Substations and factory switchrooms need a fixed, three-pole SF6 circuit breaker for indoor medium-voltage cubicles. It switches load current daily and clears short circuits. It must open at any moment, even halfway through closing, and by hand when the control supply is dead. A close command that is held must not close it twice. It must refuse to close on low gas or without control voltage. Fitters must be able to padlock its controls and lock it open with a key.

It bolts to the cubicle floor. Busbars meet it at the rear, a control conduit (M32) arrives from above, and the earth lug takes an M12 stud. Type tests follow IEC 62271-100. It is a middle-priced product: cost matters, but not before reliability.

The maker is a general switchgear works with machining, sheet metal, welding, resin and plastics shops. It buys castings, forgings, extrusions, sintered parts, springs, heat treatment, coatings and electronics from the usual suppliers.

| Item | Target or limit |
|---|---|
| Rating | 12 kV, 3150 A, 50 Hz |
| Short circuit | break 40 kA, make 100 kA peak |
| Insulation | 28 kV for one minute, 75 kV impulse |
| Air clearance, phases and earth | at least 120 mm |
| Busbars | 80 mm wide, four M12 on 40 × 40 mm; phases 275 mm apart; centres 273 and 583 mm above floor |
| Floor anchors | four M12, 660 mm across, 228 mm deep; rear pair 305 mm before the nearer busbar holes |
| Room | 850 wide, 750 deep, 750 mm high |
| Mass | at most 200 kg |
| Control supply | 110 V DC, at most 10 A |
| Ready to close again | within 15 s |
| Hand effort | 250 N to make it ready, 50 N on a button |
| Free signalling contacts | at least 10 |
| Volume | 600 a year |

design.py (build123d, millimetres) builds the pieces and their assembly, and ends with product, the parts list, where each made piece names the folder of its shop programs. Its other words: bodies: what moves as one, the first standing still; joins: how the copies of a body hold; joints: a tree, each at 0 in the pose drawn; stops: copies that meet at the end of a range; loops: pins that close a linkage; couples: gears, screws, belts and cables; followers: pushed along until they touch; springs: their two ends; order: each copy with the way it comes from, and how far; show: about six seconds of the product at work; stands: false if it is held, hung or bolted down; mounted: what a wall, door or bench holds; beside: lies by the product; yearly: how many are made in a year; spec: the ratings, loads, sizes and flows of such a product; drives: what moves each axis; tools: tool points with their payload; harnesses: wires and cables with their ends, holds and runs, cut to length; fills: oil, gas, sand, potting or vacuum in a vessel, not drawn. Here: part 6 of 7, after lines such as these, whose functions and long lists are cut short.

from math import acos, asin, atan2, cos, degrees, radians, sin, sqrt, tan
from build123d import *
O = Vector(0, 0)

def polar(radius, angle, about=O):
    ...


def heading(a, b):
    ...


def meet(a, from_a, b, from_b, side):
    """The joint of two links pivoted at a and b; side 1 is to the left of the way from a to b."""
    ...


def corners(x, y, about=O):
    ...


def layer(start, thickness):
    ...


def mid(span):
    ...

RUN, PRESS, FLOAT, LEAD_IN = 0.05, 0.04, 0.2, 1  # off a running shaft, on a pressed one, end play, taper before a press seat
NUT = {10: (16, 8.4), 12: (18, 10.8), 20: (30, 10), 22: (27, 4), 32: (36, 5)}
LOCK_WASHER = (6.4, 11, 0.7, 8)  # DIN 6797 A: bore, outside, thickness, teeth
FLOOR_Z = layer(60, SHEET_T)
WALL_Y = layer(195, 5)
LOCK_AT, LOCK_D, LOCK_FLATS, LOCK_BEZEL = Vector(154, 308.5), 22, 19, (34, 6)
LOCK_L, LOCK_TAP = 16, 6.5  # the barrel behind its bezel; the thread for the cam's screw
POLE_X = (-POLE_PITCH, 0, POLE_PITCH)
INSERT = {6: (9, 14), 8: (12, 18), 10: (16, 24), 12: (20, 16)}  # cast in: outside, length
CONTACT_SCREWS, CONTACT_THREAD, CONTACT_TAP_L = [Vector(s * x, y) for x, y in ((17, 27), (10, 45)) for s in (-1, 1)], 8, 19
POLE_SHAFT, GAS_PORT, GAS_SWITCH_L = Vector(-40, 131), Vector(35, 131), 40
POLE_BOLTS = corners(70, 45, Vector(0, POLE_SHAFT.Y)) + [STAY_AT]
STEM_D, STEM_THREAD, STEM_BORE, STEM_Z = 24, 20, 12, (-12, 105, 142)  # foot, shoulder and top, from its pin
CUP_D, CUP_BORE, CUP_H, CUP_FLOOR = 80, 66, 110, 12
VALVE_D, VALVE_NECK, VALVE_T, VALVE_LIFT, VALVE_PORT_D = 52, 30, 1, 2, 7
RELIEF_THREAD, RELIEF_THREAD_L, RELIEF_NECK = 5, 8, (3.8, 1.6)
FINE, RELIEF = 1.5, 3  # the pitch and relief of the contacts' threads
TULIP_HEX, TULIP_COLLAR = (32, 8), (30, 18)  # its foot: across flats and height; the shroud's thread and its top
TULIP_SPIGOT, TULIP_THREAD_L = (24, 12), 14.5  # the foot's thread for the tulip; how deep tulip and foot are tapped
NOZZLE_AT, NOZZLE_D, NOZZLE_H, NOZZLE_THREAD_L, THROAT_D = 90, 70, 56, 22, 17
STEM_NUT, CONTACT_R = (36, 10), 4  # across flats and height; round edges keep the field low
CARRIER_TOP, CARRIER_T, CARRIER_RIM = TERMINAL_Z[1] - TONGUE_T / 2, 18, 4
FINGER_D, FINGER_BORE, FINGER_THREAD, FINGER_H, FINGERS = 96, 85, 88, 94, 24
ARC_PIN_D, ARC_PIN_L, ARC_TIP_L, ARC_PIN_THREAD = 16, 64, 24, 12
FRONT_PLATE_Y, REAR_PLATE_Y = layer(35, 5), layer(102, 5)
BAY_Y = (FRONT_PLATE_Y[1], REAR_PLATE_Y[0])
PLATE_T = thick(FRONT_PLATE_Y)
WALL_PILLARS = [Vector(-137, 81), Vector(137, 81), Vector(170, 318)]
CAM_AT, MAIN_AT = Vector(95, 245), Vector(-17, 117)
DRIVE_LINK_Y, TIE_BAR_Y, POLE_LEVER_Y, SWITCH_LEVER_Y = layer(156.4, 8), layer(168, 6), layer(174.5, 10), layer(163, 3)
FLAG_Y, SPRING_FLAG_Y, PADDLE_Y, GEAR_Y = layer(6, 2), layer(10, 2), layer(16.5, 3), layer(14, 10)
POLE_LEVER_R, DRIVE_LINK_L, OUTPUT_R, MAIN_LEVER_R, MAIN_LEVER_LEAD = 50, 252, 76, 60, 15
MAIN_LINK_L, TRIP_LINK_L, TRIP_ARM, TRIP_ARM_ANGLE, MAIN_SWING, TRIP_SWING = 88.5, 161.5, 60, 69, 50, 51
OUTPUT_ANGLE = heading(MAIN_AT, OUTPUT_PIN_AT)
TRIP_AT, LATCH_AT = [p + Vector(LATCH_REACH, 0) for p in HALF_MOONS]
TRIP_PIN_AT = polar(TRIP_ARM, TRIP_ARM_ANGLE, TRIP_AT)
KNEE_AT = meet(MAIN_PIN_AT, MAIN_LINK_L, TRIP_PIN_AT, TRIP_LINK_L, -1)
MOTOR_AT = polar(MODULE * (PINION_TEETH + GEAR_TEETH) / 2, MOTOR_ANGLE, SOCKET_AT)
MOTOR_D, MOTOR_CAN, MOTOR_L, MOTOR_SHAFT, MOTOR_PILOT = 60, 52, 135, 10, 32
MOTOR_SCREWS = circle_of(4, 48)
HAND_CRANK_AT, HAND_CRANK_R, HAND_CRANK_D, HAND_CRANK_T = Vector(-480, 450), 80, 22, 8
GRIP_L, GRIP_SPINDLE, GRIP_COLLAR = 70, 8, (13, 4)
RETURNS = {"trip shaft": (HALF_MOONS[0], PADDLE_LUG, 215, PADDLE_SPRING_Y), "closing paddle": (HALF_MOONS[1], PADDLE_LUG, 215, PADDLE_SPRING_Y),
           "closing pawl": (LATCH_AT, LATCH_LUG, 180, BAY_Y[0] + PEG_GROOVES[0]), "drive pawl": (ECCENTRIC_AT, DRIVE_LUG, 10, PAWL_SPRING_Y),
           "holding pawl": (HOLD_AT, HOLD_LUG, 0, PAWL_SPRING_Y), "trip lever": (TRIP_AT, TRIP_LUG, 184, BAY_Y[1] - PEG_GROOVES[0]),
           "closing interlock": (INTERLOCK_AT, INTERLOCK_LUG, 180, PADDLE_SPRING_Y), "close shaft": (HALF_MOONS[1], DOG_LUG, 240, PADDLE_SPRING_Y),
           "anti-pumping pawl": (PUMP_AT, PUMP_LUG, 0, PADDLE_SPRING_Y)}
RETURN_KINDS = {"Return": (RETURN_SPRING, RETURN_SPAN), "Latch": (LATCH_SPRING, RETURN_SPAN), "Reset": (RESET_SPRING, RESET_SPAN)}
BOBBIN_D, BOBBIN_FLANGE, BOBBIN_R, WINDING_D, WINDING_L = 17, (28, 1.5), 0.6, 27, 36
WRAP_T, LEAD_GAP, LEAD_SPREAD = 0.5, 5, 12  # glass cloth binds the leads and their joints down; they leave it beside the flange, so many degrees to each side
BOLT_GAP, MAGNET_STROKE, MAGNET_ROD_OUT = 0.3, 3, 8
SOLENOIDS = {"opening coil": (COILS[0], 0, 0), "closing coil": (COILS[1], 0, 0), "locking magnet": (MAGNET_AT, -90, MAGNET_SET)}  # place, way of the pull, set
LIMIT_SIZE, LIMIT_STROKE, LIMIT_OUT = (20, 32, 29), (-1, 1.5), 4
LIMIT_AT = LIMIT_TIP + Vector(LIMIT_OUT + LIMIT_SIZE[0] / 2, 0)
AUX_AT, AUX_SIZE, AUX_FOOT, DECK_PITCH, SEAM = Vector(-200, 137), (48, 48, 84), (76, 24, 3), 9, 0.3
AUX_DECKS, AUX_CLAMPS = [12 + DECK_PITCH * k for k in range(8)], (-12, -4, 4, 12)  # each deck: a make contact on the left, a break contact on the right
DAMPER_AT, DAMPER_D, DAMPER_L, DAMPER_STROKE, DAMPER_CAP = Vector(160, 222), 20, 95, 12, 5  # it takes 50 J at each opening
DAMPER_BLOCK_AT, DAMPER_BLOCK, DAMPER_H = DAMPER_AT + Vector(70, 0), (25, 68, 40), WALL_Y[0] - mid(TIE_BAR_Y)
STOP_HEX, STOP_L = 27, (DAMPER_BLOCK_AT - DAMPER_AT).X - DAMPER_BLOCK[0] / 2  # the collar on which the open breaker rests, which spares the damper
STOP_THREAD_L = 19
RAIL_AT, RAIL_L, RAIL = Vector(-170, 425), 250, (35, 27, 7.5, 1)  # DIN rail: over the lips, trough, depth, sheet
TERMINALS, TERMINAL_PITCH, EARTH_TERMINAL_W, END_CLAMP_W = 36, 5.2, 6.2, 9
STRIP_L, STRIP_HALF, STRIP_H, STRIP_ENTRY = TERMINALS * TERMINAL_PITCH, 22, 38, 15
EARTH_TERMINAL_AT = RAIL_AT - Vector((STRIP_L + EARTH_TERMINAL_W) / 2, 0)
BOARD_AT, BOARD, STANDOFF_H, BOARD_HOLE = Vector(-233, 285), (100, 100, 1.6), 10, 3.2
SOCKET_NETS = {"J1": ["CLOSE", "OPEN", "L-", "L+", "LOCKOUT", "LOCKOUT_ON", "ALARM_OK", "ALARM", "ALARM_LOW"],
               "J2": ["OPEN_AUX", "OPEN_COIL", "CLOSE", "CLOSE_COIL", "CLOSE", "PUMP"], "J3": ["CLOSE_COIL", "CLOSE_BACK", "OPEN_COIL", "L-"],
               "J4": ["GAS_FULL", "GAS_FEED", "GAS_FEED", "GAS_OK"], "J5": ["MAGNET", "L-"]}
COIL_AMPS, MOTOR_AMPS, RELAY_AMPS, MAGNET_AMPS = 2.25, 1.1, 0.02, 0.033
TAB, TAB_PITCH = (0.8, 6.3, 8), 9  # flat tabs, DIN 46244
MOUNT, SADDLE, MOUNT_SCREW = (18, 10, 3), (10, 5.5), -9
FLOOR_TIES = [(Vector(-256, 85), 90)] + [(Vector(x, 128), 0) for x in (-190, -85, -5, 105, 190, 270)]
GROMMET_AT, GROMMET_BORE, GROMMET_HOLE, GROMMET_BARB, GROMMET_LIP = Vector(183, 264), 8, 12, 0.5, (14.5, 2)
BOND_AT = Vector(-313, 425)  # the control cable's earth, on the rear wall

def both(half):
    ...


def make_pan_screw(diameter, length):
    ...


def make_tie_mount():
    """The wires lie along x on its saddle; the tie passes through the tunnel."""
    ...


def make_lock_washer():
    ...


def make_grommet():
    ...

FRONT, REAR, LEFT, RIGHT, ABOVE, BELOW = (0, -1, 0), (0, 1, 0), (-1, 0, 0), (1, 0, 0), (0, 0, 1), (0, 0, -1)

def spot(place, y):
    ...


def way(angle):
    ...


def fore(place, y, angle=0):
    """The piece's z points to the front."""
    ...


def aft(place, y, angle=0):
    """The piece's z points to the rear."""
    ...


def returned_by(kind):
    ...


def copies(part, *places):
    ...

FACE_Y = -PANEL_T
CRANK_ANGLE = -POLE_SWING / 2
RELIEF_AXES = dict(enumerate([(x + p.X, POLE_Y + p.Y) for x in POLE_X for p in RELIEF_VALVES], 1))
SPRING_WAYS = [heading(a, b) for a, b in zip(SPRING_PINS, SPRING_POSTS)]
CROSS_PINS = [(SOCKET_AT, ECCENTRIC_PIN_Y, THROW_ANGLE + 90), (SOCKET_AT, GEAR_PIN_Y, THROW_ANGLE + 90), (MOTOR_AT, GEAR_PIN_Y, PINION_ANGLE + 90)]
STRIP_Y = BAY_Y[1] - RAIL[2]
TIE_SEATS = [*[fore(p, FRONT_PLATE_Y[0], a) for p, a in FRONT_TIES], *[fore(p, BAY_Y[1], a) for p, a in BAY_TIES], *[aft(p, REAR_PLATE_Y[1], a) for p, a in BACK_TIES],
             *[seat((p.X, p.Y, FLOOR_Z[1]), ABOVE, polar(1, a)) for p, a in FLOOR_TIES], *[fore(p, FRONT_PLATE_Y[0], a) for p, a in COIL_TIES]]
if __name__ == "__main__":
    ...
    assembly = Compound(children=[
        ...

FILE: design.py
        *copies(make_tie_mount(), *TIE_SEATS),  # Tie mount
        *copies(make_pan_screw(3, 6), *[s * Pos(MOUNT_SCREW, 0, MOUNT[2]) for s in TIE_SEATS]),  # Mount screw
        *copies(make_grommet(), aft(GROMMET_AT, FRONT_PLATE_Y[0]), fore(GROMMET_AT, REAR_PLATE_Y[1])),  # Grommet
        fore(BOND_AT, WALL_Y[0]) * make_lock_washer(),  # Lock washer-1
        fore(BOND_AT, WALL_Y[0] - LOCK_WASHER[2]) * make_pan_screw(6, 8),  # Earth screw-1
    ])


# ---------------------------------------------------------------- product
ZINC, YELLOW_ZINC, BLACK, SILVER = "zinc steel", "#7a7440 zinc", "blackened steel", "silver"
MILD, TURNING, CASE, TOUGH, DC01 = "mild steel S235", "free-cutting steel 11SMnPb30", "case-hardening steel 16MnCr5", "alloy steel 42CrMo4", "steel DC01"
POLES = (1, 2, 3)


def made(material, finish, *names, **more):
    return {name: {"folder": name.lower().replace(" ", "_").replace("-", "_"), "material": material, "finish": finish, **more} for name in names}


def bought(what, *names, **more):
    return {name: {"bought": what, **more} for name in names}


def thread(male, diameter, pitch, start, end, at=O):
    return {"male": male, "d": diameter, "pitch": pitch, "from": [at.X, at.Y, start], "to": [at.X, at.Y, end]}


def some(name, first, last=None):
    return [f"{name}-{k}" for k in range(first, (last or first) + 1)]


def of(n, *names, each=1):
    """The copies that belong to the n-th pole, terminal or button."""
    return [copy for name in names for copy in some(name, (n - 1) * each + 1, n * each)]


def joined(how, to, *others):
    return [[copy, to, how] for copy in others]


def hinge(name, on, at, axis=FRONT, span=None, **more):
    return {"name": name, "type": "hinge", "on": on, "moves": name, "at": at, "axis": axis, **({"range": span} if span else {}), **more}


def slide(name, on, at, axis, span, **more):
    return {**hinge(name, on, at, axis, span, **more), "type": "slide"}


def turn_slide(name, on, at, axis, travel, angle, **more):
    return {**hinge(name, on, at, axis, {"slide": (0, travel), "turn": (0, angle)}, holds_by="hand", **more), "type": "turn-slide"}


def pin_loop(first, second, at, **more):
    return {"between": [first, second], "at": at, "axis": FRONT, **more}


def stop(joint, at, first, second):
    return {"joint": joint, "at": at, "between": [first, second]}


def follower(joint, toward, *between):
    return {"joint": joint, "between": between, "toward": toward}


def pushed(joint, *between):
    return {"joint": joint, "between": between, "pushed": True}


def move(seconds, steady=False, **joints):
    return {"move": joints, "seconds": seconds, "steady": steady}


def put(names, side=None, travel=40, **more):
    return {"put": [names] if isinstance(names, str) else names, **({"from": side, "travel": travel} if side else {}), **more}


def group(name, steps, side=None, travel=40, **more):
    """Built aside, then put in."""
    return [{"group": name, "steps": steps}, put("@" + name, side, travel, **more)]


def way_out(side):
    """Inward past a side plate's lip, and out through the open front."""
    return [(40 * side, 0, 0), (0, -220, 0)]


def bearing(n, kind="Shaft"):
    return of(n, f"{kind} bearing outer ring", f"{kind} bearing inner ring")


def inserts(n):
    return of(n, "Insert M6", each=7) + of(n, "Insert M8", each=12) + of(n, "Insert M10", each=len(POLE_BOLTS)) + of(n, "Gas port")


STEMS = dict(enumerate([stem for n in POLES for stem in of(n, "Terminal stem", "Upper terminal stem")], 1))


def terminal_steps(n):
    pads = of(n, "Terminal pad", each=2)
    return [*group(f"terminal {n}", [put(STEMS[n]), put(of(n, "Terminal flange"), FRONT, 130), put(pads[0], LEFT), put(pads[1], RIGHT),
                                     put(of(n, "Flange dowel", each=2), FRONT), put(of(n, "Terminal seal"), FRONT, 130)], REAR, 130),
            put(of(n, "Flange washer", each=4), REAR, 20), put(of(n, "Flange bolt", each=4), REAR, 210)]


def clamp_steps(n, side, travel):
    return [put(of(n, "Pressure plate"), side, travel), *[put(of(n, name, each=len(CONTACT_SCREWS)), side, travel) for name in ("Conical washer", "Contact screw")]]


def pole_steps(n):
    plates, seals, lips = [of(n, name, each=2) for name in ("Valve plate", "Lid seal", "Lip seal")]
    return [
        put(inserts(n)), put(of(n, "Earth link"), RIGHT), put(of(n, "Earth strap"), FRONT),
        put(of(n, "Pole case"), ABOVE, 620),
        *terminal_steps(2 * n - 1),
        *group(f"interrupter {n}", [
            put(of(n, "Puffer cylinder")), put(of(n, "Locating sleeve", each=2), BELOW), *[put(of(n, f"Relief {piece}", each=2), BELOW) for piece in ("disc", "spring", "stem")],
            put(plates[0], ABOVE, 120), put(of(n, "Guide bush"), ABOVE, 130), put(of(n, "Contact band"), ABOVE), put(of(n, "Guide ring"), ABOVE),
            *group(f"moving group {n}", [put(of(n, "Contact stem")), put(of(n, "Moving contact"), ABOVE, 90), put(plates[1], ABOVE, 110), put(of(n, "Stem nut"), ABOVE, 110),
                                         put(of(n, "Tulip foot"), ABOVE, 100), put(of(n, "Arcing tulip"), ABOVE, 100),
                                         put(of(n, "Tulip shroud"), ABOVE, 90), put(of(n, "Nozzle"), ABOVE)], ABOVE, 220),
            put(of(n, "Tie rod"), BELOW), put(of(n, "Inner crank"), LEFT, 70), put(of(n, "Rod pin", each=2), FRONT), put(of(n, "Rod clip", each=2), RIGHT, 20),
            put(of(n, "Crank set screw"), way(CRANK_ANGLE - 90), 12)], ABOVE, 600),
        *clamp_steps(2 * n - 1, BELOW, 240),
        *group(f"fixed contact {n}", [put(of(n, "Arcing pin")), put(of(n, "Arcing tip"), BELOW), put(of(n, "Contact carrier"), ABOVE), put(of(n, "Finger ring"), BELOW, 120),
                                      put(of(n, "Ring set screw"), RIGHT, 12), put(of(n, "Garter spring", each=2), in_place="opened")], ABOVE, 220),  # the garters are stretched over the fingers
        *terminal_steps(2 * n),
        # These screws are tightened with the contacts pushed closed, so that the fingers centre the fixed contact on the moving one
        *clamp_steps(2 * n, ABOVE, 120),
        *group(f"cartridge {n}", [put(of(n, "Seal sleeve")), put(lips[0], FRONT), put(lips[1], REAR), put(of(n, "Sleeve seal"), REAR, 100),
                                  *group(f"shaft with bearing {n}", [put(of(n, "Pole shaft")), put(bearing(n, "Crank"), FRONT, 140)], REAR, 140),
                                  put(bearing(n, "Pole"), FRONT), put(of(n, "Shaft circlip"), FRONT, 25)], FRONT, 160),
        put(of(n, "Sleeve screw", each=3), FRONT), put(of(n, "Pressure switch"), FRONT),
        put(seals[0], ABOVE), put(of(n, "Head lid"), ABOVE), *[put(of(n, f"Lid {piece}", each=4), ABOVE) for piece in ("washer", "screw", "plug")],
        *group(f"bottom {n}", [put(of(n, "Bottom cover")), put(of(n, "Bursting disc", "Filling valve"), BELOW), put(seals[1], ABOVE), put(of(n, "Absorber"), ABOVE),
                               put(of(n, "Absorber holder"), ABOVE), put(of(n, "Absorber screw"), ABOVE)], BELOW, 60),
        put(of(n, "Bottom screw", each=4), BELOW)]

def spring_steps(n, *threaded):
    line = way(SPRING_WAYS[n - 1])
    return [*group(f"spring cartridge {n}", [put(of(n, "Guide rod")), put(of(n, "Eye bush"), REAR), *[put(copy, line, 180) for copy in (*of(n, "Spring seat"), *threaded)], put(of(n + 2, "Spring seat"), line),
                                             put(of(n, "Guide sleeve"), line, 150), put(of(n, "Spring post"), REAR, 60), put(of(n, "Eye circlip"), FRONT)], REAR, 60),
            put(of(n + 5, "End washer"), FRONT), put(of(n + 5, "End bolt"), FRONT)]


WINDINGS, PLUNGER_RODS, PLUNGER_SPRINGS = [dict(enumerate([*some(release, 1, 2), magnet], 1))
                                           for release, magnet in (("Release coil", "Magnet coil-1"), ("Push rod", "Magnet rod-1"), ("Plunger spring", "Magnet spring-1"))]
UNLOCKED = {"locking magnet": MAGNET_STROKE}
RELEASED = {"close button": 6, "closing coil": 5.2}  # the closing latch is free, and the anti-pumping pawl still holds
SPRUNG = {name: [{"trip shaft": "Paddle", "close shaft": "Closing dog"}.get(name, name.capitalize()) + "-1", f"Anchor pin-{n}"] for n, name in enumerate(RETURNS, 1)}
HOOKED = {name: f"{kind} spring-{n}" for kind in RETURN_KINDS for n, name in enumerate(returned_by(kind), 1)}


def sprung_steps(name, travel=40):
    """A lever that has the pin for its return spring driven in first."""
    lever, pin = SPRUNG[name]
    return group(f"{name} with pin", [put(lever), put(pin, FRONT if name == "closing pawl" else REAR)], FRONT, travel)


def spacer_steps(pivot):
    return [put(f"Front {pivot} spacer-1", FRONT, 60), put(f"Rear {pivot} spacer-1", REAR, 60)]


def solenoid_steps(n, angle):
    ahead, behind = way(angle), way(angle + 180)
    return group(f"solenoid {n}", [
        put(of(n, "Coil yoke")), *group(f"coil {n}", [put(of(n, "Coil bobbin")), put(WINDINGS[n], in_place="wound"), put(of(n, "Coil wrap"), in_place="wound")], FRONT),
        put(of(n, "Plunger tube"), behind), put(of(n, "Coil core"), ahead), put(PLUNGER_SPRINGS[n], behind),
        *group(f"armature {n}", [put(of(n, "Coil plunger")), put(PLUNGER_RODS[n], ahead)], behind, 100), put(of(n, "Push rod clip"), way(angle + 90), 15)], FRONT)


MECHANISM_STEPS = [
    put("Rear plate-1"), put(["Bearing housing-2", "Bearing housing-4", "Charging bush-2", "Spring peg-7"], FRONT), put(bearing(2), FRONT), put(bearing(4), FRONT),
    put(bearing(2, "Trip"), FRONT), put(some("Tie mount", 6, 9), FRONT), put(some("Mount screw", 6, 9), FRONT),
    put([*some("Plate pillar", 1, 4), "Buffer pillar-1"], FRONT), put(some("Pillar bolt", 1, 4), REAR), put("Trip buffer-1", FRONT, 70),
    put(some("Wall pillar", 1, 3), REAR), put(some("Pillar bolt", 5, 7), FRONT),
    *group("shafts and toggle", [
        put("Main shaft-1"), put("Flag pin-1", FRONT), put("Main lever-1", REAR, 100), put("Lever spacer-1", REAR, 80),
        put("Main link-2", REAR), put("Trip link-2", FRONT), put("Trip pin-1", FRONT), *group("roller", [put("Roller-1"), put("Needle bearing-1", FRONT)], FRONT), *sprung_steps("trip lever"),
        put("Closing cam-1", FRONT), put("Trip link-1", FRONT), put("Main link-1", FRONT),
        put(some("Toggle pin", 1, 2), FRONT), put(some("Toggle clip", 1, 2), ABOVE, 20), put("Trip pivot-1", FRONT, 70), *spacer_steps("trip"),
        put("Cam shaft-1", FRONT, 80), put("Cam spacer-1", REAR, 50)], FRONT, 80),
    *group("closing latch", [put("Latch pivot-1"), *sprung_steps("closing pawl"), *spacer_steps("latch")], FRONT, 110),
    *group("ratchet", [put("Ratchet wheel-1"), put("Stop pin-1", REAR)], FRONT, 60), put("Ratchet spacer-1", FRONT),
    *group("back stop", [put("Pawl pivot-1"), *sprung_steps("holding pawl"), *spacer_steps("pawl")], FRONT, 110),
    put(["Half moon-1", "Closing half moon-1"], FRONT, 110),
    *group("charging drive", [put("Charging shaft-1"), put("Eccentric-1", REAR, 70), put("Cross pin-1", way(CROSS_PINS[0][2]))], FRONT, 110),
    *sprung_steps("drive pawl", 70),
    *group("front plate", [put("Front plate-1"), put(["Bearing housing-1", "Bearing housing-3", "Charging bush-1", *some("Spring peg", 3, 6)], REAR),
                           put(bearing(1), REAR), put(bearing(3), REAR), put(bearing(1, "Trip"), REAR),
                           put(["Flag post-1", *some("Bar post", 1, 3), *some("Spring peg", 1, 2), *some("Spring peg", 8, 11), "Tripping peg-1"], FRONT)], FRONT, 200),
    put(some("Pillar bolt", 8, 12), FRONT),
    *group("motor", [put("Motor flange-1"), put(["Gear motor-1", "Motor shaft-1"], REAR), put(some("Motor screw", 1, 4), FRONT),
                     put("Motor pinion-1", FRONT), put("Cross pin-3", way(CROSS_PINS[2][2]), 30)], FRONT, 160), put(some("Motor flange screw", 1, 3), FRONT),
    put("Charging gear-1", FRONT, 60), put(["Cross pin-2", "Claw pin-1"], way(CROSS_PINS[1][2])),
    *group("spring crank", [put("Spring crank-1"), put("Crank pin-1", FRONT)], REAR), put("End washer-4", REAR), put("End bolt-4", REAR),
    *spring_steps(1, "Closing spring-1"), put("Eye circlip-5", REAR), *spring_steps(2, "Closing buffer-1", "Opening spring-1"),
    *group("output", [put("Output crank-1"), put("Output pin-1", REAR), put("Drive link-1", REAR), put("Eye circlip-4", REAR)], REAR),
    put("Eye circlip-3", FRONT, 10), put("End washer-5", REAR), put("End bolt-5", REAR),
    *sprung_steps("trip shaft"), *sprung_steps("close shaft"),
    *group("anti-pumping device", [put("Closing paddle-1"), put(["Paddle bush-1", "Pawl pin-1"], FRONT), put("Anchor pin-2", REAR), put("Anti-pumping pawl-1", REAR),
                                   put("Anchor pin-9", REAR), put("Paddle clip-2", BELOW, 15)], FRONT),
    put("Paddle clip-1", LEFT, 15), *sprung_steps("closing interlock"), put("Lock bar-1", FRONT),
    put(list(HOOKED.values()), in_place="opened"),  # each is stretched and hooked on
    put(["Spring flag-1", "Position flag-1"], FRONT), put(["Open disc-1", "Closed disc-1"], FRONT),
    put(some("Post clip", 1, 4), LEFT, 15), put(some("Stub washer", 1, 2), FRONT), put(some("Stub screw", 1, 2), FRONT),
    *[step for n, (_, angle, _) in enumerate(SOLENOIDS.values(), 1) for step in solenoid_steps(n, angle)], put(some("Coil screw", 1, 6), FRONT),
    put(["Limit switch-1", "Limit plunger-1"], FRONT), put(some("Limit screw", 1, 2), FRONT), put(["Counter-1", "Counter arm-1"], FRONT), put(some("Counter screw", 1, 2), FRONT),
    put(["Auxiliary switch-1", "Switch spindle-1"], FRONT, 170), put(some("Switch screw", 1, 2), FRONT, 100), put("Switch lever-1", REAR), put("Stub washer-4", REAR), put("Stub screw-4", REAR),
    put("DIN rail-1", FRONT), put(some("Rail screw", 1, 2), FRONT), put("Terminal strip-1", FRONT), put("Earth terminal-1", FRONT), put(some("End clamp", 1, 2), FRONT),
    put([*some("Tie mount", 1, 5), *some("Tie mount", 19, 20), "Grommet-1"], FRONT), put([*some("Mount screw", 1, 5), *some("Mount screw", 19, 20)], FRONT),
    put([*some("Tie mount", 10, 11), "Grommet-2"], REAR), put(some("Mount screw", 10, 11), REAR),
    put(some("Standoff", 1, 6), FRONT), put("Control board-1", FRONT), put(some("Board screw", 1, 6), FRONT)]

COVER_STEPS = [
    put("Control panel-1"), put(["Round pane-3", "Counter pane-1"], REAR), put(["Rating plate-1", "Notice label-1", "Warning label-1", *some("Button spring", 1, 2)], FRONT),
    put(["Open button-1", "Close button-1"], FRONT), put(some("Button cone", 1, 2), REAR), put(some("Cone screw", 1, 2), REAR),
    put(some("Hasp base", 1, 3), FRONT), put(some("Hasp screw", 1, 3), FRONT),
    *[step for n in (1, 2) for step in group(f"flap {n}", [put(of(n, "Button flap")), put(of(n, "Round pane"), REAR)], FRONT)],
    put("Socket flap-1", FRONT), put("Hinge pin-1", ABOVE, 45), put(some("Hinge pin", 2, 3), BELOW, 45),
    put(["Lock body-1", "Lock plug-1"], FRONT), put("Lock nut-1", REAR), put("Lock cam-1", REAR), put("Stub washer-3", REAR), put("Stub screw-3", REAR),
    *group("cover sheet", [put("Front cover-1"), put(some("Panel nut", 1, 6), REAR)], REAR), put(some("Panel screw", 1, 6), FRONT)]

PADLOCK_OFF = {"padlock {}.slide": 5, "padlock {}.turn": 180, "shackle {}.turn": 90, "shackle {}.slide": 60}


def padlock_off(n, moves=4):
    return {joint.format(n): value for joint, value in list(PADLOCK_OFF.items())[:moves]}


def both_padlocks(joint):
    return {joint.format(n): PADLOCK_OFF[joint] for n in (1, 2)}


def toggle(main, trip):
    """The toggle's joints for those swings of the main shaft and the trip lever."""
    pin = polar(TRIP_ARM, TRIP_ARM_ANGLE - trip, TRIP_AT)
    knee = meet(polar(MAIN_LEVER_R, OUTPUT_ANGLE + MAIN_LEVER_LEAD + main, MAIN_AT), MAIN_LINK_L, pin, TRIP_LINK_L, -1)
    return {"trip lever": trip, "trip links": heading(pin, knee) - heading(TRIP_PIN_AT, KNEE_AT) + trip}


def valves(kind, lift):
    return {f"{kind} valve {n}": lift for n in POLES}


def wire_end(on, by, out, pins):
    """Single ends side by side; pins: {name: place}."""
    middle = sum((Vector(p) for p in pins.values()), Vector()) / len(pins)
    return {"on": on, "by": by, "at": tuple(middle), "out": out, "pins": {str(name): place for name, place in pins.items()}}


def socket_end(name, **more):
    return {"board": "Control board-1", "ref": name, **more}


def strip_entry(x):
    return x, STRIP_Y - STRIP_ENTRY, RAIL_AT.Y - STRIP_HALF


def strip_end(first, count):
    """The breaker's own wires enter from below; the upper clamps are left for the cubicle's cable."""
    return wire_end("Terminal strip-1", "ferrule", BELOW, {n: strip_entry(RAIL_AT.X - STRIP_L / 2 + (n - 0.5) * TERMINAL_PITCH) for n in range(first, first + count)})


def clamp_names(decks):
    """Numbered as in EN 50005: 3 and 4 for a make contact, 1 and 2 for a break contact."""
    return [f"{deck}{n}" for deck in decks for n in (3, 4, 1, 2)]


def deck_end(*decks):
    places = [(AUX_AT.X + x, BAY_Y[1] - AUX_DECKS[deck - 1], AUX_AT.Y + AUX_SIZE[1] / 2) for deck in decks for x in AUX_CLAMPS]
    return wire_end("Auxiliary switch-1", "ferrule", ABOVE, dict(zip(clamp_names(decks), places)))


def coil_end(n, side):
    """The leads, where they come out from under the wrap."""
    at, angle, _ = list(SOLENOIDS.values())[n - 1]
    leads = {k: polar(WINDING_D / 2, spread) for k, spread in enumerate(both(LEAD_SPREAD), 1)}
    return wire_end(WINDINGS[n], "solder", way(angle + 90 * side),
                    {k: spot(at + Vector((LEAD_GAP - WINDING_L) / 2, side * p.X).rotate(Axis.Z, angle), mid(PADDLE_Y) + p.Y) for k, p in leads.items()})


def gas_loop(name, feed, back, first, second):
    """Through one contact of each pressure switch."""
    stations = [f"board.{feed}", *[f"pole {n}.{tab}" for n in POLES for tab in (first, second)], f"board.{back}"]
    return [[net, *ends, SIGNAL_WIRE, RELAY_AMPS] for net, *ends in zip(("GAS_FEED", f"{name}_1", f"{name}_2", name), stations[::2], stations[1::2])]


def ties(bundle, *mounts, **more):
    """A bundle of that diameter on the saddles of these mounts."""
    return {f"tie {n}": {"tie": f"Tie mount-{n}", "at": tuple((TIE_SEATS[n - 1] * Pos(0, 0, SADDLE[1] + bundle / 2)).position), "along": tuple(TIE_SEATS[n - 1].x_axis.direction), **more}
            for n in mounts}


POWER_WIRE, SIGNAL_WIRE = "1 mm2 grey", "0.75 mm2 grey"
UNDER_PILLARS = [(p.X, FLOOR_TIES[-1][0].Y, FLOOR_Z[1] + 3.4) for p in WALL_PILLARS[:2]]
GAS_TABS = corners(TAB_PITCH / 2, TAB_PITCH / 2, GAS_PORT)
HARNESSES = [
    {"name": "Board supply", "after": "Board screw-6",
     "ends": {"strip": strip_end(1, 9), "board": socket_end("J1")},
     "runs": [["strip", 60, "board"]],
     "wires": [[net, f"strip.{10 - pin}", f"board.{pin}", POWER_WIRE, {"OPEN": COIL_AMPS, "CLOSE": COIL_AMPS, "L-": 2 * COIL_AMPS}.get(net, RELAY_AMPS + MAGNET_AMPS)]
               for pin, net in enumerate(SOCKET_NETS["J1"], 1)]},
    {"name": "Coil contacts", "after": "Board screw-6",
     "ends": {"board": socket_end("J2"), "switch": deck_end(1, 2)},
     "runs": [["board", 68, "switch"]],
     "wires": [[net, f"board.{pin}", f"switch.{clamp}", SIGNAL_WIRE, COIL_AMPS] for pin, (net, clamp) in enumerate(zip(SOCKET_NETS["J2"], clamp_names((1, 2))), 1)]},
    {"name": "Releases", "after": "Board screw-6",
     "ends": {"board": socket_end("J3"), "opening": coil_end(1, -1), "closing": coil_end(2, 1)},
     "holds": ties(5.4, 20),
     "runs": [{"via": ["board", 70, "tie 20"], "cover": "ties"}, ["tie 20", 32, "opening"], ["tie 20", 34, "closing"]],
     "wires": [[net, f"board.{pin}", end, SIGNAL_WIRE, COIL_AMPS] for pin, (net, end) in enumerate(zip(SOCKET_NETS["J3"], ("closing.1", "closing.2", "opening.1", "opening.2")), 1)]},
    {"name": "Locking magnet", "after": "Board screw-6",
     "ends": {"board": socket_end("J5"), "magnet": coil_end(3, -1)},
     "holds": ties(5.4, 19),
     "runs": [{"via": ["board", 125, "tie 19", 40, "magnet"], "cover": "sleeve"}],
     "wires": [[net, f"board.{pin}", f"magnet.{pin}", SIGNAL_WIRE, MAGNET_AMPS] for pin, net in enumerate(SOCKET_NETS["J5"], 1)]},
    {"name": "Signal contacts", "after": "Board screw-6",
     "ends": {"strip a": strip_end(10, 12), "strip b": strip_end(22, 12), "decks a": deck_end(3, 4, 5), "decks b": deck_end(6, 7, 8)},
     "holds": ties(14, 6, 7),
     "runs": [{"via": via, "cover": "ties"} for via in (["strip a", 95, "tie 6"], ["strip b", 95, "tie 6"], ["tie 6", 46, "tie 7"], ["tie 7", 125, "decks a"], ["tie 7", 135, "decks b"])],
     "wires": [[f"AUX_{clamp}", f"strip {half}.{n}", f"decks {half}.{clamp}", SIGNAL_WIRE, 1]
               for half, first, decks in (("a", 10, (3, 4, 5)), ("b", 22, (6, 7, 8))) for n, clamp in enumerate(clamp_names(decks), first)]},
    {"name": "Charging motor", "after": "Board screw-6",
     "ends": {"strip": strip_end(34, 3),
              "limit": wire_end("Limit switch-1", "spade 6.3", BELOW, {name: spot(LIMIT_AT - Vector(0, (LIMIT_SIZE[1] + TAB[2]) / 2), FRONT_PLATE_Y[0] - LIMIT_SIZE[2] / 2 + k * TAB_PITCH)
                                                                     for k, name in enumerate(("COM", "NC", "NO"), -1)}),
              "motor": wire_end("Gear motor-1", "lead", RIGHT, {k: spot(MOTOR_AT + Vector(MOTOR_CAN / 2, 0), BAY_Y[0] + MOTOR_L - 12 - 3 * k) for k in (1, 2)})},
     "holds": ties(6, 1, 2, 3, 4, 5, 10, 11),
     "runs": [*[{"via": via, "cover": "sleeve"} for via in (["strip", 130, (-60, 40, 380), "tie 1", 76, "tie 2", 76, "tie 3", 72, "tie 4", 84, (194, 27, 264), "tie 5"],
                                                            ["tie 4", 165, *[spot(GROMMET_AT, mid(y)) for y in (FRONT_PLATE_Y, REAR_PLATE_Y)], "tie 10", 86, "tie 11", 115, "motor"])],
              ["tie 5", 75, (172, 20, 184), "limit"]],
     "wires": [["M+", "strip.34", "limit.COM", POWER_WIRE, MOTOR_AMPS], ["M_RUN", "limit.NC", "motor.1", POWER_WIRE, MOTOR_AMPS], ["M-", "motor.2", "strip.35", POWER_WIRE, MOTOR_AMPS],
               ["CHARGED", "limit.NO", "strip.36", POWER_WIRE, RELAY_AMPS]]},
    {"name": "Gas supervision", "after": "Mount screw-18",
     "ends": {"board": socket_end("J4", after="Wall bolt-7"),
              **{f"pole {n}": wire_end(f"Pressure switch-{n}", "spade 6.3", FRONT, {k: spot(p + Vector(x, 0), WALL_Y[1] - GAS_SWITCH_L - TAB[2] / 2) for k, p in enumerate(GAS_TABS, 1)})
                 for n, x in zip(POLES, POLE_X)}},
     "holds": {**ties(6.4, 8, after="Wall bolt-7"), **ties(6.4, *range(12, 19))},
     "runs": [{"via": via, "cover": "sleeve"} for via in (
         ["board", 72, "tie 8", 105, "tie 12", 90, "tie 13", 107, UNDER_PILLARS[0], "tie 14", 81, "tie 15", 111, "tie 16", 88, UNDER_PILLARS[1], "tie 17", 81, "tie 18", 90, "pole 3"],
         ["tie 12", 100, "pole 1"], ["tie 15", 90, "pole 2"])],
     "wires": [*gas_loop("GAS_FULL", 2, 1, 1, 3), *gas_loop("GAS_OK", 3, 4, 2, 4)]},
    {"name": "Earth", "after": "Earth screw-1",
     "ends": {"terminal": wire_end("Earth terminal-1", "ferrule", BELOW, {1: strip_entry(EARTH_TERMINAL_AT.X)}),
              "wall": {"on": "Earth screw-1", "by": "ring M6", "at": spot(BOND_AT, WALL_Y[0]), "out": BELOW, "row": FRONT}},
     "holds": ties(3.8, 9),
     "runs": [["terminal", 50, "tie 9", 145, (-314, 115, 368), "wall"]],
     "wires": [["PE", "terminal.1", "wall.1", "2.5 mm2 green-yellow"]]}]

MOTOR = "gear motor 110 V DC 120 W, 300 rpm, 3 N m, with freewheel"
LIMIT, AUXILIARY = "limit switch 250 V 10 A, changeover, sprung plunger", "rotary auxiliary switch 8 NO + 8 NC, 250 V 10 A"
COUNTER, DAMPER = "mechanical stroke counter, 5 digits, sprung arm", "hydraulic shock absorber M20x1.5, 12 mm stroke, 60 J, spring return"
ROLLER_BEARING, FLANGED_BEARING, RACE = "cylindrical roller bearing NJ 1005 C3, 25 x 47 x 12", "flanged ball bearing F6900, 10 x 22 x 6", "bearing steel 100Cr6"
THIN_BEARING = "ball bearing 6905, 25 x 42 x 9"
LOCK, PADLOCK_24, HANDLE = "key-retaining cam lock 22 mm, quarter turn, key free only when locked", "brass padlock 24 mm", "revolving handle 22 x 70, M8"

product = {
    "name": "Indoor SF6 circuit breaker, 12 kV 3150 A",
    "yearly": 600,
    "pieces": {
        **made(MILD, ZINC, "Floor", "Rear wall", "Side plate right", "Side plate left", "Roof", "Side channel right", "Side channel left"),
        **made("structural steel S355", ZINC, "Foot right", "Foot left", "Tail rib", "Tail stay"),
        **made(DC01, ZINC, "Gusset"),
        **made(MILD, ZINC, "Front plate", "Rear plate", "Paddle", "Closing paddle", "Closing interlock", "Lock bar", "Lock cam", "Switch lever", "Position flag"),
        **made(MILD, ZINC, "Damper block", threads=[{"male": False, "d": DAMPER_D, "pitch": 1.5, "from": [-DAMPER_BLOCK[0] / 2, 0, DAMPER_H], "to": [DAMPER_BLOCK[0] / 2, 0, DAMPER_H]}]),
        **made(TURNING, ZINC, "Stop collar", threads=[thread(False, DAMPER_D, FINE, STOP_L, STOP_L - STOP_THREAD_L)]),
        **made(DC01, "#c6c8c9 paint", "Front cover"),
        **made("structural steel S355", YELLOW_ZINC, "Hasp base"),
        **made(DC01, YELLOW_ZINC, "Button flap", "Socket flap"),
        **made(DC01, "#d2b62e paint", "Spring flag"),
        **made("ABS V0", "#e6e6e1 plastic", "Control panel"),
        **made("ABS V0", "#a3161f plastic", "Open button", folder="push_button"),
        **made("ABS V0", "#0c8a58 plastic", "Close button", folder="push_button"),
        **made("ABS V0", "#4f9a62 plastic", "Open disc", folder="flag_disc"),
        **made("ABS V0", "#a3161f plastic", "Closed disc", folder="flag_disc"),
        **made("acetal (POM)", "white plastic", "Button cone"),
        **made("PC", "clear", "Round pane", "Counter pane"),
        **made("PET", "#b4b5b6 plastic", "Rating plate"),
        **made("PET", "#d2b62e plastic", "Notice label", "Warning label"),
        **made("spring steel", BLACK, "Button spring", "Return spring", "Latch spring", "Reset spring", "Closing spring", "Opening spring"),
        **made("cast epoxy", "#5c2a2b plastic", "Pole case"),
        **made("cast epoxy", "#b9b7bd plastic", "Head lid"),
        **made("aluminium 6061-T6", "aluminium", "Bottom cover", "Absorber holder", "Seal sleeve", "Motor flange"),
        **made("copper ETP", "copper", "Terminal pad"),
        **made("copper ETP", SILVER, "Terminal stem", "Terminal flange", "Puffer cylinder"),
        **made("copper ETP", SILVER, "Moving contact", threads=[thread(False, NOZZLE_D, FINE, CUP_H, NOZZLE_AT)]),
        **made("copper ETP", SILVER, "Contact carrier", threads=[thread(True, FINGER_THREAD, FINE, -CARRIER_RIM - RELIEF, -CARRIER_T), thread(False, ARC_PIN_THREAD, 1.75, 0, -CARRIER_T)]),
        **made("copper CuCr1Zr", SILVER, "Finger ring", threads=[thread(False, FINGER_THREAD, FINE, FINGER_H, FINGER_H - CARRIER_T)]),
        **made("copper CuCr1Zr", "copper", "Contact stem", threads=[thread(True, STEM_THREAD, FINE, *STEM_Z[1:])]),
        **made("copper CuCr1Zr", "copper", "Arcing pin", threads=[thread(True, ARC_PIN_THREAD, 1.75, ARC_PIN_L + RELIEF + 1, ARC_PIN_L + CARRIER_T - 1)]),
        **made("copper CuCr1Zr", "copper", "Tulip foot", threads=[thread(False, STEM_THREAD, FINE, 0, TULIP_THREAD_L), thread(True, TULIP_COLLAR[0], FINE, TULIP_HEX[1] + RELIEF, TULIP_COLLAR[1]),
                                                                  thread(True, TULIP_SPIGOT[0], FINE, TULIP_COLLAR[1] + RELIEF, TULIP_COLLAR[1] + TULIP_SPIGOT[1])]),
        **made("tungsten-copper contact", "bronze", "Arcing tip"),
        **made("tungsten-copper contact", "bronze", "Arcing tulip", threads=[thread(False, TULIP_SPIGOT[0], FINE, 0, TULIP_THREAD_L)]),
        **made("brass C360", "brass", "Stem nut", threads=[thread(False, STEM_THREAD, FINE, 0, VALVE_T + VALVE_LIFT + STEM_NUT[1])]),
        **made("PTFE", "white plastic", "Nozzle", threads=[thread(True, NOZZLE_D, FINE, 0, NOZZLE_THREAD_L)]),
        **made("PTFE", "white plastic", "Tulip shroud", threads=[thread(False, TULIP_COLLAR[0], FINE, 0, TULIP_COLLAR[1] - TULIP_HEX[1])]),
        **made("PTFE", "white plastic", "Guide bush"),
        **made("stainless steel 304", "stainless steel", "Valve plate", "Relief spring"),
        **made("stainless steel 304", "stainless steel", "Relief stem", threads=[thread(True, RELIEF_THREAD, 0.8, -RELIEF_NECK[1], -RELIEF_THREAD_L)]),
        **made("brass C360", "brass", "Relief disc"),
        **made("copper ETP", "copper", "Earth link", "Earth strap"),
        **made("G10 laminate", "#9db58a plastic", "Tie rod"),
        **made("structural steel S355", ZINC, "Tie bar", "Drive link", "Main link", "Trip link", "Main lever", "Hand crank arm", "Hand crank socket"),
        **made("steel C45", BLACK, "Inner crank", "Guide rod", "Guide sleeve", "Charging shaft", "Charging gear", "Motor pinion"),
        **made(TOUGH, BLACK, "Pole shaft", "Cam shaft", "Main shaft", "Spring post", "Rod pin", "Lever pin", "Drive pin", "Trip pin", "Crank pin", "Output pin"),
        **made(TOUGH, BLACK, "Trip pivot", "Latch pivot", "Pawl pivot", folder="pivot"),
        **made(TOUGH, BLACK, "Pawl pin", "Spring seat", "Pole lever", "Spring crank", "Output crank"),
        **made(CASE, BLACK, "Closing cam", "Roller", "Toggle pin", "Ratchet wheel", "Stop pin", "Trip lever", "Closing pawl", "Holding pawl", "Drive pawl", "Half moon", "Eccentric",
               "Closing half moon", "Closing dog", "Anti-pumping pawl"),
        **made(TURNING, ZINC, "Plate pillar", "Wall pillar", "Bearing housing", "Ratchet spacer", "Cam spacer", "Lever spacer", "Spring peg", "Tripping peg", "Flag post", "Bar post"),
        **made("bronze CuSn12", "bronze", "Charging bush", "Paddle bush"),
        **made("FR4", "green plastic", "Control board"),
        **made(DC01, ZINC, "Coil yoke"),
        **made("PA6-GF30 V0", "black plastic", "Coil bobbin"),
        **made("insulation winding", "white plastic", "Coil wrap"),
        **made("copper winding", "copper", "Release coil", "Magnet coil"),
        **made(TURNING, ZINC, "Coil core", "Coil plunger"),
        **made("brass C360", "brass", "Plunger tube", "Push rod", "Magnet rod"),
        **made("spring steel", BLACK, "Plunger spring", "Magnet spring"),
        **made("structural steel S355", ZINC, "Pole beam"),
        **made(MILD, ZINC, "Lifting lug"),
        **made("copper ETP", SILVER, "Upper terminal stem"),
        **made("stainless steel 304", "stainless steel", "Pressure plate"),
        **made("bronze CuSn12", "bronze", "Damper striker"),
        **made(TURNING, ZINC, "Buffer pillar", "Front trip spacer", "Rear trip spacer", "Front latch spacer", "Rear latch spacer", "Front pawl spacer", "Rear pawl spacer"),

        **bought("ISO4017 M8x16", "Wall bolt", "Pillar bolt", "End bolt"), **bought("ISO4017 M8x25", "Flange bolt"),
        **bought("ISO4017 M10x20", "Foot bolt"), **bought("ISO4017 M10x25", "Pole bolt"), **bought("ISO4017 M10x30", "Beam bolt"), **bought("ISO4017 M12x45", "Earth bolt"),
        **bought("ISO4762 M4x8", "Coil screw", "Switch screw", "Motor flange screw"), **bought("ISO4762 M5x16", "Motor screw"),
        **bought("ISO4762 M5x30", "Absorber screw"), **bought("ISO4762 M6x16", "Sleeve screw"), **bought("ISO4762 M8x55", "Contact screw"),
        **bought("ISO7045 M3x6", "Counter screw", "Board screw", "Mount screw"), **bought("ISO7045 M3x35", "Limit screw"), **bought("ISO7045 M4x6", "Rail screw", "Stub screw"),
        **bought("ISO7045 M4x8", "Panel screw"), **bought("ISO7045 M6x8", "Earth screw"), **bought("ISO7045 M6x10", "Cover screw"),
        **bought("ISO4762 M8x30", "Lid screw"), **bought("ISO10642 M6x22", "Bottom screw"), **bought("CLINCH M4", "Panel nut"), **bought("CLINCH M6", "Cover nut"),
        **bought("ISO4026 M6x6", "Crank set screw"), **bought("ISO4026 M4x4", "Ring set screw"), **bought("TAPPING 2.9x9.5", "Hasp screw"), **bought("TAPPING 2.9x19", "Cone screw"),
        **bought("ISO4032 M10", "Foot nut"), **bought("ISO4032 M12", "Earth nut"), **bought("ISO4035 M20x1.5", "Damper nut"),
        **bought("ISO7089 M8", "Flange washer", "Lid washer"), **bought("ISO7089 M10", "Pole washer"), **bought("ISO7089 M12", "Earth washer", "Link washer"),
        **bought("conical washer DIN 6796 8.4 x 18 x 2", "Conical washer", material="spring steel", finish=BLACK, grams=3.1),
        **bought("heavy washer DIN 7349 10.5 x 25 x 4", "Beam washer", material="steel", finish=ZINC, grams=12.7),
        **bought("large washer 8.4 x 24 x 2", "End washer", material="steel", finish=ZINC, grams=6),
        **bought("large washer 4.3 x 12 x 1", "Stub washer", material="steel", finish=ZINC, grams=0.8),
        **bought("slotted spring pin ISO 8752 3 x 40", "Hinge pin", material="spring steel", finish=BLACK, grams=1.4),
        **bought("slotted spring pin ISO 8752 4 x 28", "Cross pin", material="spring steel", finish=BLACK, grams=1.7),
        **bought("ISO2338 4x36", "Flag pin"), **bought("ISO2338 6x12", "Switch pin"), **bought("ISO2338 8x14", "Damper dowel"), **bought("ISO2338 6x18", "Flange dowel"),
        **bought("slotted spring pin ISO 8752 5 x 22", "Claw pin", material="spring steel", finish=BLACK, grams=2.1),
        **bought("hollow dowel 11 x 8.5 x 12", "Locating sleeve", material="stainless steel", finish="stainless steel", grams=3.6),
        **bought("push-in blanking plug 18 mm", "Lid plug", material="PA6", finish="#b9b7bd plastic", grams=1),
        **bought("drawn cup needle bearing HN 1212, 12 x 18 x 12", "Needle bearing", material=RACE, finish="steel", grams=11),
        **bought("PTFE-lined plain bush 16 x 18 x 12", "Eye bush", material="bronze", finish="bronze", grams=4.6),
        **bought("grooved pin with neck DIN 1469 C 3 x 12", "Anchor pin", material="steel", finish=ZINC, grams=0.6),
        **bought("DIN6799 5", "Post clip", "Push rod clip", "Paddle clip"), **bought("DIN6799 8", "Rod clip"), **bought("DIN6799 9", "Lever clip", "Toggle clip"),
        **bought("circlip DIN 471 16 x 1", "Eye circlip", material="spring steel", finish=BLACK, grams=0.8, flexible=True),
        **bought("circlip DIN 471 20 x 1.2", "Shaft circlip", material="spring steel", finish=BLACK, grams=1.6, flexible=True),
        **bought("BEARING 6004", "Pole bearing outer ring", "Pole bearing inner ring"),
        **bought(THIN_BEARING, "Crank bearing outer ring", material=RACE, finish="steel", grams=29), **bought(THIN_BEARING, "Crank bearing inner ring", material=RACE, finish="steel", grams=13),
        **bought(ROLLER_BEARING, "Shaft bearing outer ring", material=RACE, finish="steel", grams=58), **bought(ROLLER_BEARING, "Shaft bearing inner ring", material=RACE, finish="steel", grams=26),
        **bought(FLANGED_BEARING, "Trip bearing outer ring", material=RACE, finish="steel", grams=8), **bought(FLANGED_BEARING, "Trip bearing inner ring", material=RACE, finish="steel", grams=3),
        **bought("ORING 124x3.5", "Lid seal", material="rubber EPDM"), **bought("ORING 66x3.5", "Terminal seal", material="rubber EPDM"),
        **bought("ORING 44x3.5", "Sleeve seal", material="rubber EPDM"),
        **bought("pressure shaft seal 22 x 35 x 7", "Lip seal", material="rubber EPDM", finish="black rubber", grams=7),
        **bought("cast-in brass insert M6, blind", "Insert M6", material="brass", finish="brass", grams=5, threads=[thread(False, 6, 1, 0, 2 - INSERT[6][1])]),
        **bought("cast-in brass insert M8, blind", "Insert M8", material="brass", finish="brass", grams=10, threads=[thread(False, 8, 1.25, 0, 2 - INSERT[8][1])]),
        **bought("cast-in brass insert M10, blind", "Insert M10", material="brass", finish="brass", grams=26, threads=[thread(False, 10, 1.5, 0, 2 - INSERT[10][1])]),
        **bought("cast-in brass insert M12x1.5, open", "Gas port", material="brass", finish="brass", grams=27, threads=[thread(False, 12, 1.5, 0, -INSERT[12][1])]),
        **bought("bursting disc plug M24x1.5, 10 bar, with bonded seal", "Bursting disc", material="stainless steel", finish="stainless steel", grams=70, threads=[thread(True, 24, 1.5, 0, -11)]),
        **bought("gas filling check valve M12x1.5 with cap and bonded seal", "Filling valve", material="brass", finish="brass", grams=30, threads=[thread(True, 12, 1.5, 0, -11)]),
        **bought("gas pressure switch M12x1.5, two contacts 250 V 2 A, with bonded seal", "Pressure switch", material="brass", finish="brass", grams=110, threads=[thread(True, 12, 1.5, 0, -10)]),
        **bought("molecular sieve pack, 15 g", "Absorber", material="ceramic", finish="#d8cdb0 plastic", grams=15),
        **bought("louvre contact band, silvered, 3500 A", "Contact band", material="beryllium copper", finish=SILVER, grams=20, flexible=True),
        **bought("stainless garter spring 4 x 0.8, free diameter 76", "Garter spring", material="stainless steel", finish="stainless steel", grams=12),
        **bought("slit PTFE guide ring 80 x 83 x 5.8", "Guide ring", material="PTFE", finish="white plastic", grams=5, flexible=True),
        **bought("conduit gland M32x1.5 with split, fluted collar", "Gland", material="brass", finish="#55604f paint", grams=110, threads=[thread(True, 32, 1.5, 0, -10)]),
        **bought("gland locknut M32x1.5", "Gland nut", material="brass", finish="nickel", grams=13, threads=[thread(False, 32, 1.5, 0, NUT[32][1])]),
        **bought(PADLOCK_24, "Padlock", material="brass", finish="brass", grams=45), **bought(PADLOCK_24, "Shackle", material="steel", finish="chrome", grams=5),
        **bought(LOCK, "Lock body", material="zinc", finish="black paint", grams=50, threads=[thread(True, LOCK_D, 1.5, 0, -LOCK_L)]),
        **bought(LOCK, "Lock plug", material="brass", finish="nickel", grams=31, threads=[thread(False, 4, 0.7, *layer(FACE_Y - PADDLE_Y[1] + FLOAT, LOCK_TAP))]),
        **bought("locknut M22x1.5", "Lock nut", material="steel", finish=ZINC, grams=8, threads=[thread(False, LOCK_D, 1.5, 0, NUT[LOCK_D][1])]),
        **bought("key of the lock", "Key", material="brass", finish="brass", grams=7),
        **bought("split key ring 15 mm", "Key ring", material="spring steel", finish="nickel", grams=0.4),
        **bought(MOTOR, "Gear motor", material="steel", finish="dark grey paint", grams=1450, threads=[thread(False, 5, 0.8, 0, 10, p) for p in MOTOR_SCREWS]),
        **bought(MOTOR, "Motor shaft", material="steel", finish="steel", grams=28),
        **bought(HANDLE, "Grip spindle", material="steel", finish=ZINC, grams=33, threads=[thread(True, GRIP_SPINDLE, 1.25, 0, -HAND_CRANK_T)]),
        **bought(HANDLE, "Grip", material="PA6", finish="black plastic", grams=26),
        **bought(LIMIT, "Limit switch", material="PBT-GF30 V0", finish="black plastic", grams=30), **bought(LIMIT, "Limit plunger", material="acetal (POM)", finish="red plastic", grams=0.6),
        **bought(COUNTER, "Counter", material="ABS", finish="black plastic", grams=35), **bought(COUNTER, "Counter arm", material="steel", finish=ZINC, grams=2),
        **bought(AUXILIARY, "Auxiliary switch", material="PA6-GF30 V0", finish="dark grey plastic", grams=340),
        **bought(AUXILIARY, "Switch spindle", material="steel", finish=ZINC, grams=80, threads=[thread(False, 4, 0.7, *layer(SWITCH_LEVER_Y[1] - BAY_Y[1], -11))]),
        **bought(DAMPER, "Damper", material="steel", finish=BLACK, grams=170, threads=[thread(True, DAMPER_D, 1.5, 0, DAMPER_L)]),
        **bought(DAMPER, "Damper rod", material="steel", finish="chrome", grams=15),
        **bought("polyurethane buffer 30 x 15.5 x 40, 90 Shore A", "Closing buffer", material="rubber AU", finish="#b5722a plastic", grams=25),
        **bought("polyurethane buffer 32 x 15.5 x 60, 90 Shore A", "Trip buffer", material="rubber AU", finish="#b5722a plastic", grams=44),
        **bought(f"DIN rail 35 x 7.5, {RAIL_L} long", "DIN rail", material="steel", finish=ZINC, grams=90),
        **bought(f"{TERMINALS} feed-through terminals 2.5 mm2, 500 V 24 A", "Terminal strip", material="PA6 V0", finish="grey plastic", grams=290),
        **bought("protective earth terminal 4 mm2, for a DIN rail", "Earth terminal", material="PA6 V0", finish="#8fb52a plastic", grams=20),
        **bought("end clamp for a DIN rail, 9 wide", "End clamp", material="PA6 V0", finish="dark grey plastic", grams=10),
        **bought("screw-on cable tie mount, M3", "Tie mount", material="PA6 V0", finish="white plastic", grams=0.8),

        **bought("toothed lock washer DIN 6797 A 6.4", "Lock washer", material="spring steel", finish=ZINC, grams=0.3),
        **bought("push-in grommet 8 x 12, for 5 mm plate", "Grommet", material="rubber EPDM", finish="black rubber", grams=1),
        **bought("hexagon spacer M3 x 10, male and female", "Standoff", material="brass", finish="nickel", grams=2,
                 threads=[thread(True, 3, 0.5, 0, -PLATE_T), thread(False, 3, 0.5, STANDOFF_H, STANDOFF_H - 7)]),
    },
    "bodies": {
        "frame": ["Floor-1"],
        "charging shaft": ["Charging shaft-1", "Charging gear-1", "Eccentric-1", "Claw pin-1", *some("Cross pin", 1, 2)],
        "motor": ["Motor shaft-1", "Motor pinion-1", "Cross pin-3"],
        **{name: SPRUNG[name] for name in ("drive pawl", "holding pawl", "closing pawl", "trip lever", "closing interlock", "anti-pumping pawl")},
        "cam shaft": [*of(1, "Cam shaft", "Closing cam", "Ratchet wheel", "Stop pin", "Ratchet spacer", "Cam spacer", "Spring crank", "Crank pin", "Spring flag"),
                      *some("Shaft bearing inner ring", 1, 2), *of(4, "End washer", "End bolt"), *of(2, "Stub washer", "Stub screw"), "Eye circlip-5"],
        "main shaft": [*of(1, "Main shaft", "Main lever", "Lever spacer", "Output crank", "Output pin", "Flag pin"), *some("Shaft bearing inner ring", 3, 4),
                       *of(5, "End washer", "End bolt"), *some("Eye circlip", 3, 4)],
        "main links": ["Main link-1", "Main link-2", "Toggle pin-1", "Toggle clip-1"],
        "trip links": ["Trip link-1", "Trip link-2", "Roller-1", "Needle bearing-1", "Toggle pin-2", "Trip pin-1", "Toggle clip-2"],
        "drive link": ["Drive link-1"], "tie bar": ["Tie bar-1", "Switch pin-1"],
        **{f"{name} sleeve": of(n, "Guide sleeve") + of(n + 2, "Spring seat") for n, name in ((1, "closing"), (2, "opening"))},
        "closing rod": of(1, "Guide rod", "Eye bush", "Spring seat"), "opening rod": [*of(2, "Guide rod", "Eye bush", "Spring seat"), "Closing buffer-1"],
        "trip shaft": [*of(1, "Half moon", "Stub washer", "Stub screw"), *SPRUNG["trip shaft"], *some("Trip bearing inner ring", 1, 2)],
        "close shaft": ["Closing half moon-1", "Paddle clip-1", *SPRUNG["close shaft"]],
        "closing paddle": [*SPRUNG["closing paddle"], "Paddle bush-1", "Pawl pin-1", "Paddle clip-2"], "grip": ["Grip-1"],
        **{name: [*of(n, "Coil plunger", "Push rod clip"), PLUNGER_RODS[n]] for n, name in enumerate(SOLENOIDS, 1)},
        "open button": ["Open button-1", *of(1, "Button cone", "Cone screw")], "close button": ["Close button-1", *of(2, "Button cone", "Cone screw")],
        "open flap": of(1, "Button flap", "Round pane"), "close flap": of(2, "Button flap", "Round pane"), "socket flap": ["Socket flap-1"],
        **{f"{name.lower()} {n}": of(n, name) for name in ("Shackle", "Padlock") for n in (1, 2)},
        "lock": ["Lock plug-1", "Lock cam-1", *of(3, "Stub washer", "Stub screw")], "key": ["Key-1", "Key-2", "Key ring-1"], "lock bar": ["Lock bar-1"],
        "position flag": ["Position flag-1", "Open disc-1", "Closed disc-1"], "counter": ["Counter arm-1"], "limit switch": ["Limit plunger-1"],
        "damper": ["Damper rod-1", "Damper striker-1"],  # the damper's return spring keeps its rod against the striker
        "auxiliary switch": ["Switch spindle-1", "Switch lever-1", *of(4, "Stub washer", "Stub screw")],
        **{f"pole shaft {n}": [*of(n, "Pole shaft", "Inner crank", "Crank set screw", "Shaft circlip", "Pole lever", "Lever clip", "End washer", "End bolt"),
                               *of(n, "Pole bearing inner ring", "Crank bearing inner ring"), *of(2 * n - 1, "Rod pin", "Rod clip"), *pin]
           for n, pin in zip(POLES, (["Lever pin-1"], ["Lever pin-2"], ["Drive pin-1", "Link washer-1"]))},
        **{f"tie rod {n}": of(n, "Tie rod") for n in POLES},
        **{f"contact {n}": of(n, "Contact stem", "Moving contact", "Stem nut", "Tulip foot", "Arcing tulip", "Tulip shroud", "Nozzle") + of(2 * n, "Rod pin", "Rod clip") for n in POLES},
        **{f"refill valve {n}": of(2 * n - 1, "Valve plate") for n in POLES},
        **{f"blast valve {n}": of(2 * n, "Valve plate") for n in POLES},
        **{f"relief valve {n}": of(n, "Relief disc") for n in RELIEF_AXES},
    },
    "joins": [
        # MAG stitch welds
        *joined("weld", "Pole beam-1", "Floor-1", "Rear wall-1", "Side channel right-1", "Side channel left-1"), ["Roof-1", "Rear wall-1", "weld"],
        *[j for s in ("right", "left") for j in joined("weld", f"Side plate {s}-1", "Floor-1", "Rear wall-1", "Roof-1", f"Side channel {s}-1")],
        *joined("weld", "Foot right-1", *some("Gusset", 1, 2), "Tail rib-1", "Tail stay-1"), *joined("weld", "Foot left-1", *some("Gusset", 3, 4), "Tail rib-2", "Tail stay-2"),
        *[[*of(n, "Tail stay", "Tail rib"), "weld"] for n in (1, 2)],
        *joined("weld", "Rear wall-1", *some("Lifting lug", 1, 2)),  # fillets all round
        ["Hand crank socket-1", "Hand crank arm-1", "weld"],  # a plug weld over its spigot
        *joined("press", "Side plate left-1", *some("Cover nut", 1, 3)), *joined("press", "Side plate right-1", *some("Cover nut", 4, 6)), *joined("press", "Front cover-1", *some("Panel nut", 1, 6)),
        *joined("glue", "Control panel-1", "Round pane-3", "Counter pane-1", "Rating plate-1", "Notice label-1", "Warning label-1"),
        *[[*of(n, "Round pane", "Button flap"), "glue"] for n in (1, 2)], *joined("glue", "Position flag-1", "Open disc-1", "Closed disc-1"),
        *[[*of(n, "Hinge pin", "Hasp base"), "press"] for n in (1, 2, 3)], *joined("linked", "Key ring-1", "Key-1", "Key-2"),
        *[j for n in POLES for j in joined("overmould", f"Pole case-{n}", *inserts(n), *of(n, "Earth link", "Earth strap"))],
        *[j for n in POLES for j in joined("solder", f"Earth link-{n}", of(n, "Insert M6", each=7)[1], of(n, "Insert M10", each=len(POLE_BOLTS))[1])],
        *[j for n in POLES for j in joined("solder", f"Earth strap-{n}", f"Gas port-{n}", of(n, "Insert M6", each=7)[4], of(n, "Insert M10", each=len(POLE_BOLTS))[2])],
        *[j for n in POLES for j in joined("press", f"Head lid-{n}", *of(n, "Lid plug", each=4))],
        *[j for n in range(1, 7) for j in joined("press", f"Terminal flange-{n}", *of(n, "Flange dowel", each=2))],
        *[j for n in POLES for j in joined("press", f"Puffer cylinder-{n}", *of(n, "Locating sleeve", each=2))],
        *[j for n in range(1, 7) for j in joined("braze", STEMS[n], *of(n, "Terminal flange"), *of(n, "Terminal pad", each=2))],
        *[[*of(n, "Arcing tip", "Arcing pin"), "braze"] for n in POLES], *[[*of(n, "Guide bush", "Puffer cylinder"), how] for n in POLES for how in ("press", "snap")],
        *[j for n in POLES for j in joined("press", f"Seal sleeve-{n}", *of(n, "Pole bearing outer ring", "Crank bearing outer ring"), *of(n, "Lip seal", each=2))],
        *[j for n in POLES for j in joined("press", f"Pole shaft-{n}", *of(n, "Pole bearing inner ring", "Crank bearing inner ring"))],
        *[[*of(n, "Lever pin", "Pole lever"), "press"] for n in (1, 2)], ["Drive pin-1", "Pole lever-3", "press"], ["Switch pin-1", "Tie bar-1", "press"],
        *joined("press", "Closing paddle-1", "Paddle bush-1", "Pawl pin-1"), ["Damper dowel-1", "Damper block-1", "press"],
        ["Trip bearing outer ring-1", "Front plate-1", "press"], ["Trip bearing outer ring-2", "Rear plate-1", "press"], *joined("press", "Half moon-1", *some("Trip bearing inner ring", 1, 2)),
        *joined("press", "Front plate-1", "Bearing housing-1", "Bearing housing-3", "Charging bush-1", "Flag post-1", *some("Bar post", 1, 3),
                *some("Spring peg", 1, 6), *some("Spring peg", 8, 11), "Tripping peg-1"),
        *joined("press", "Rear plate-1", "Bearing housing-2", "Bearing housing-4", "Charging bush-2", "Spring peg-7"),
        *[[*of(n, "Shaft bearing outer ring", "Bearing housing"), "press"] for n in range(1, 5)],
        *joined("press", "Cam shaft-1", *some("Shaft bearing inner ring", 1, 2)), *joined("press", "Main shaft-1", *some("Shaft bearing inner ring", 3, 4), "Flag pin-1"),
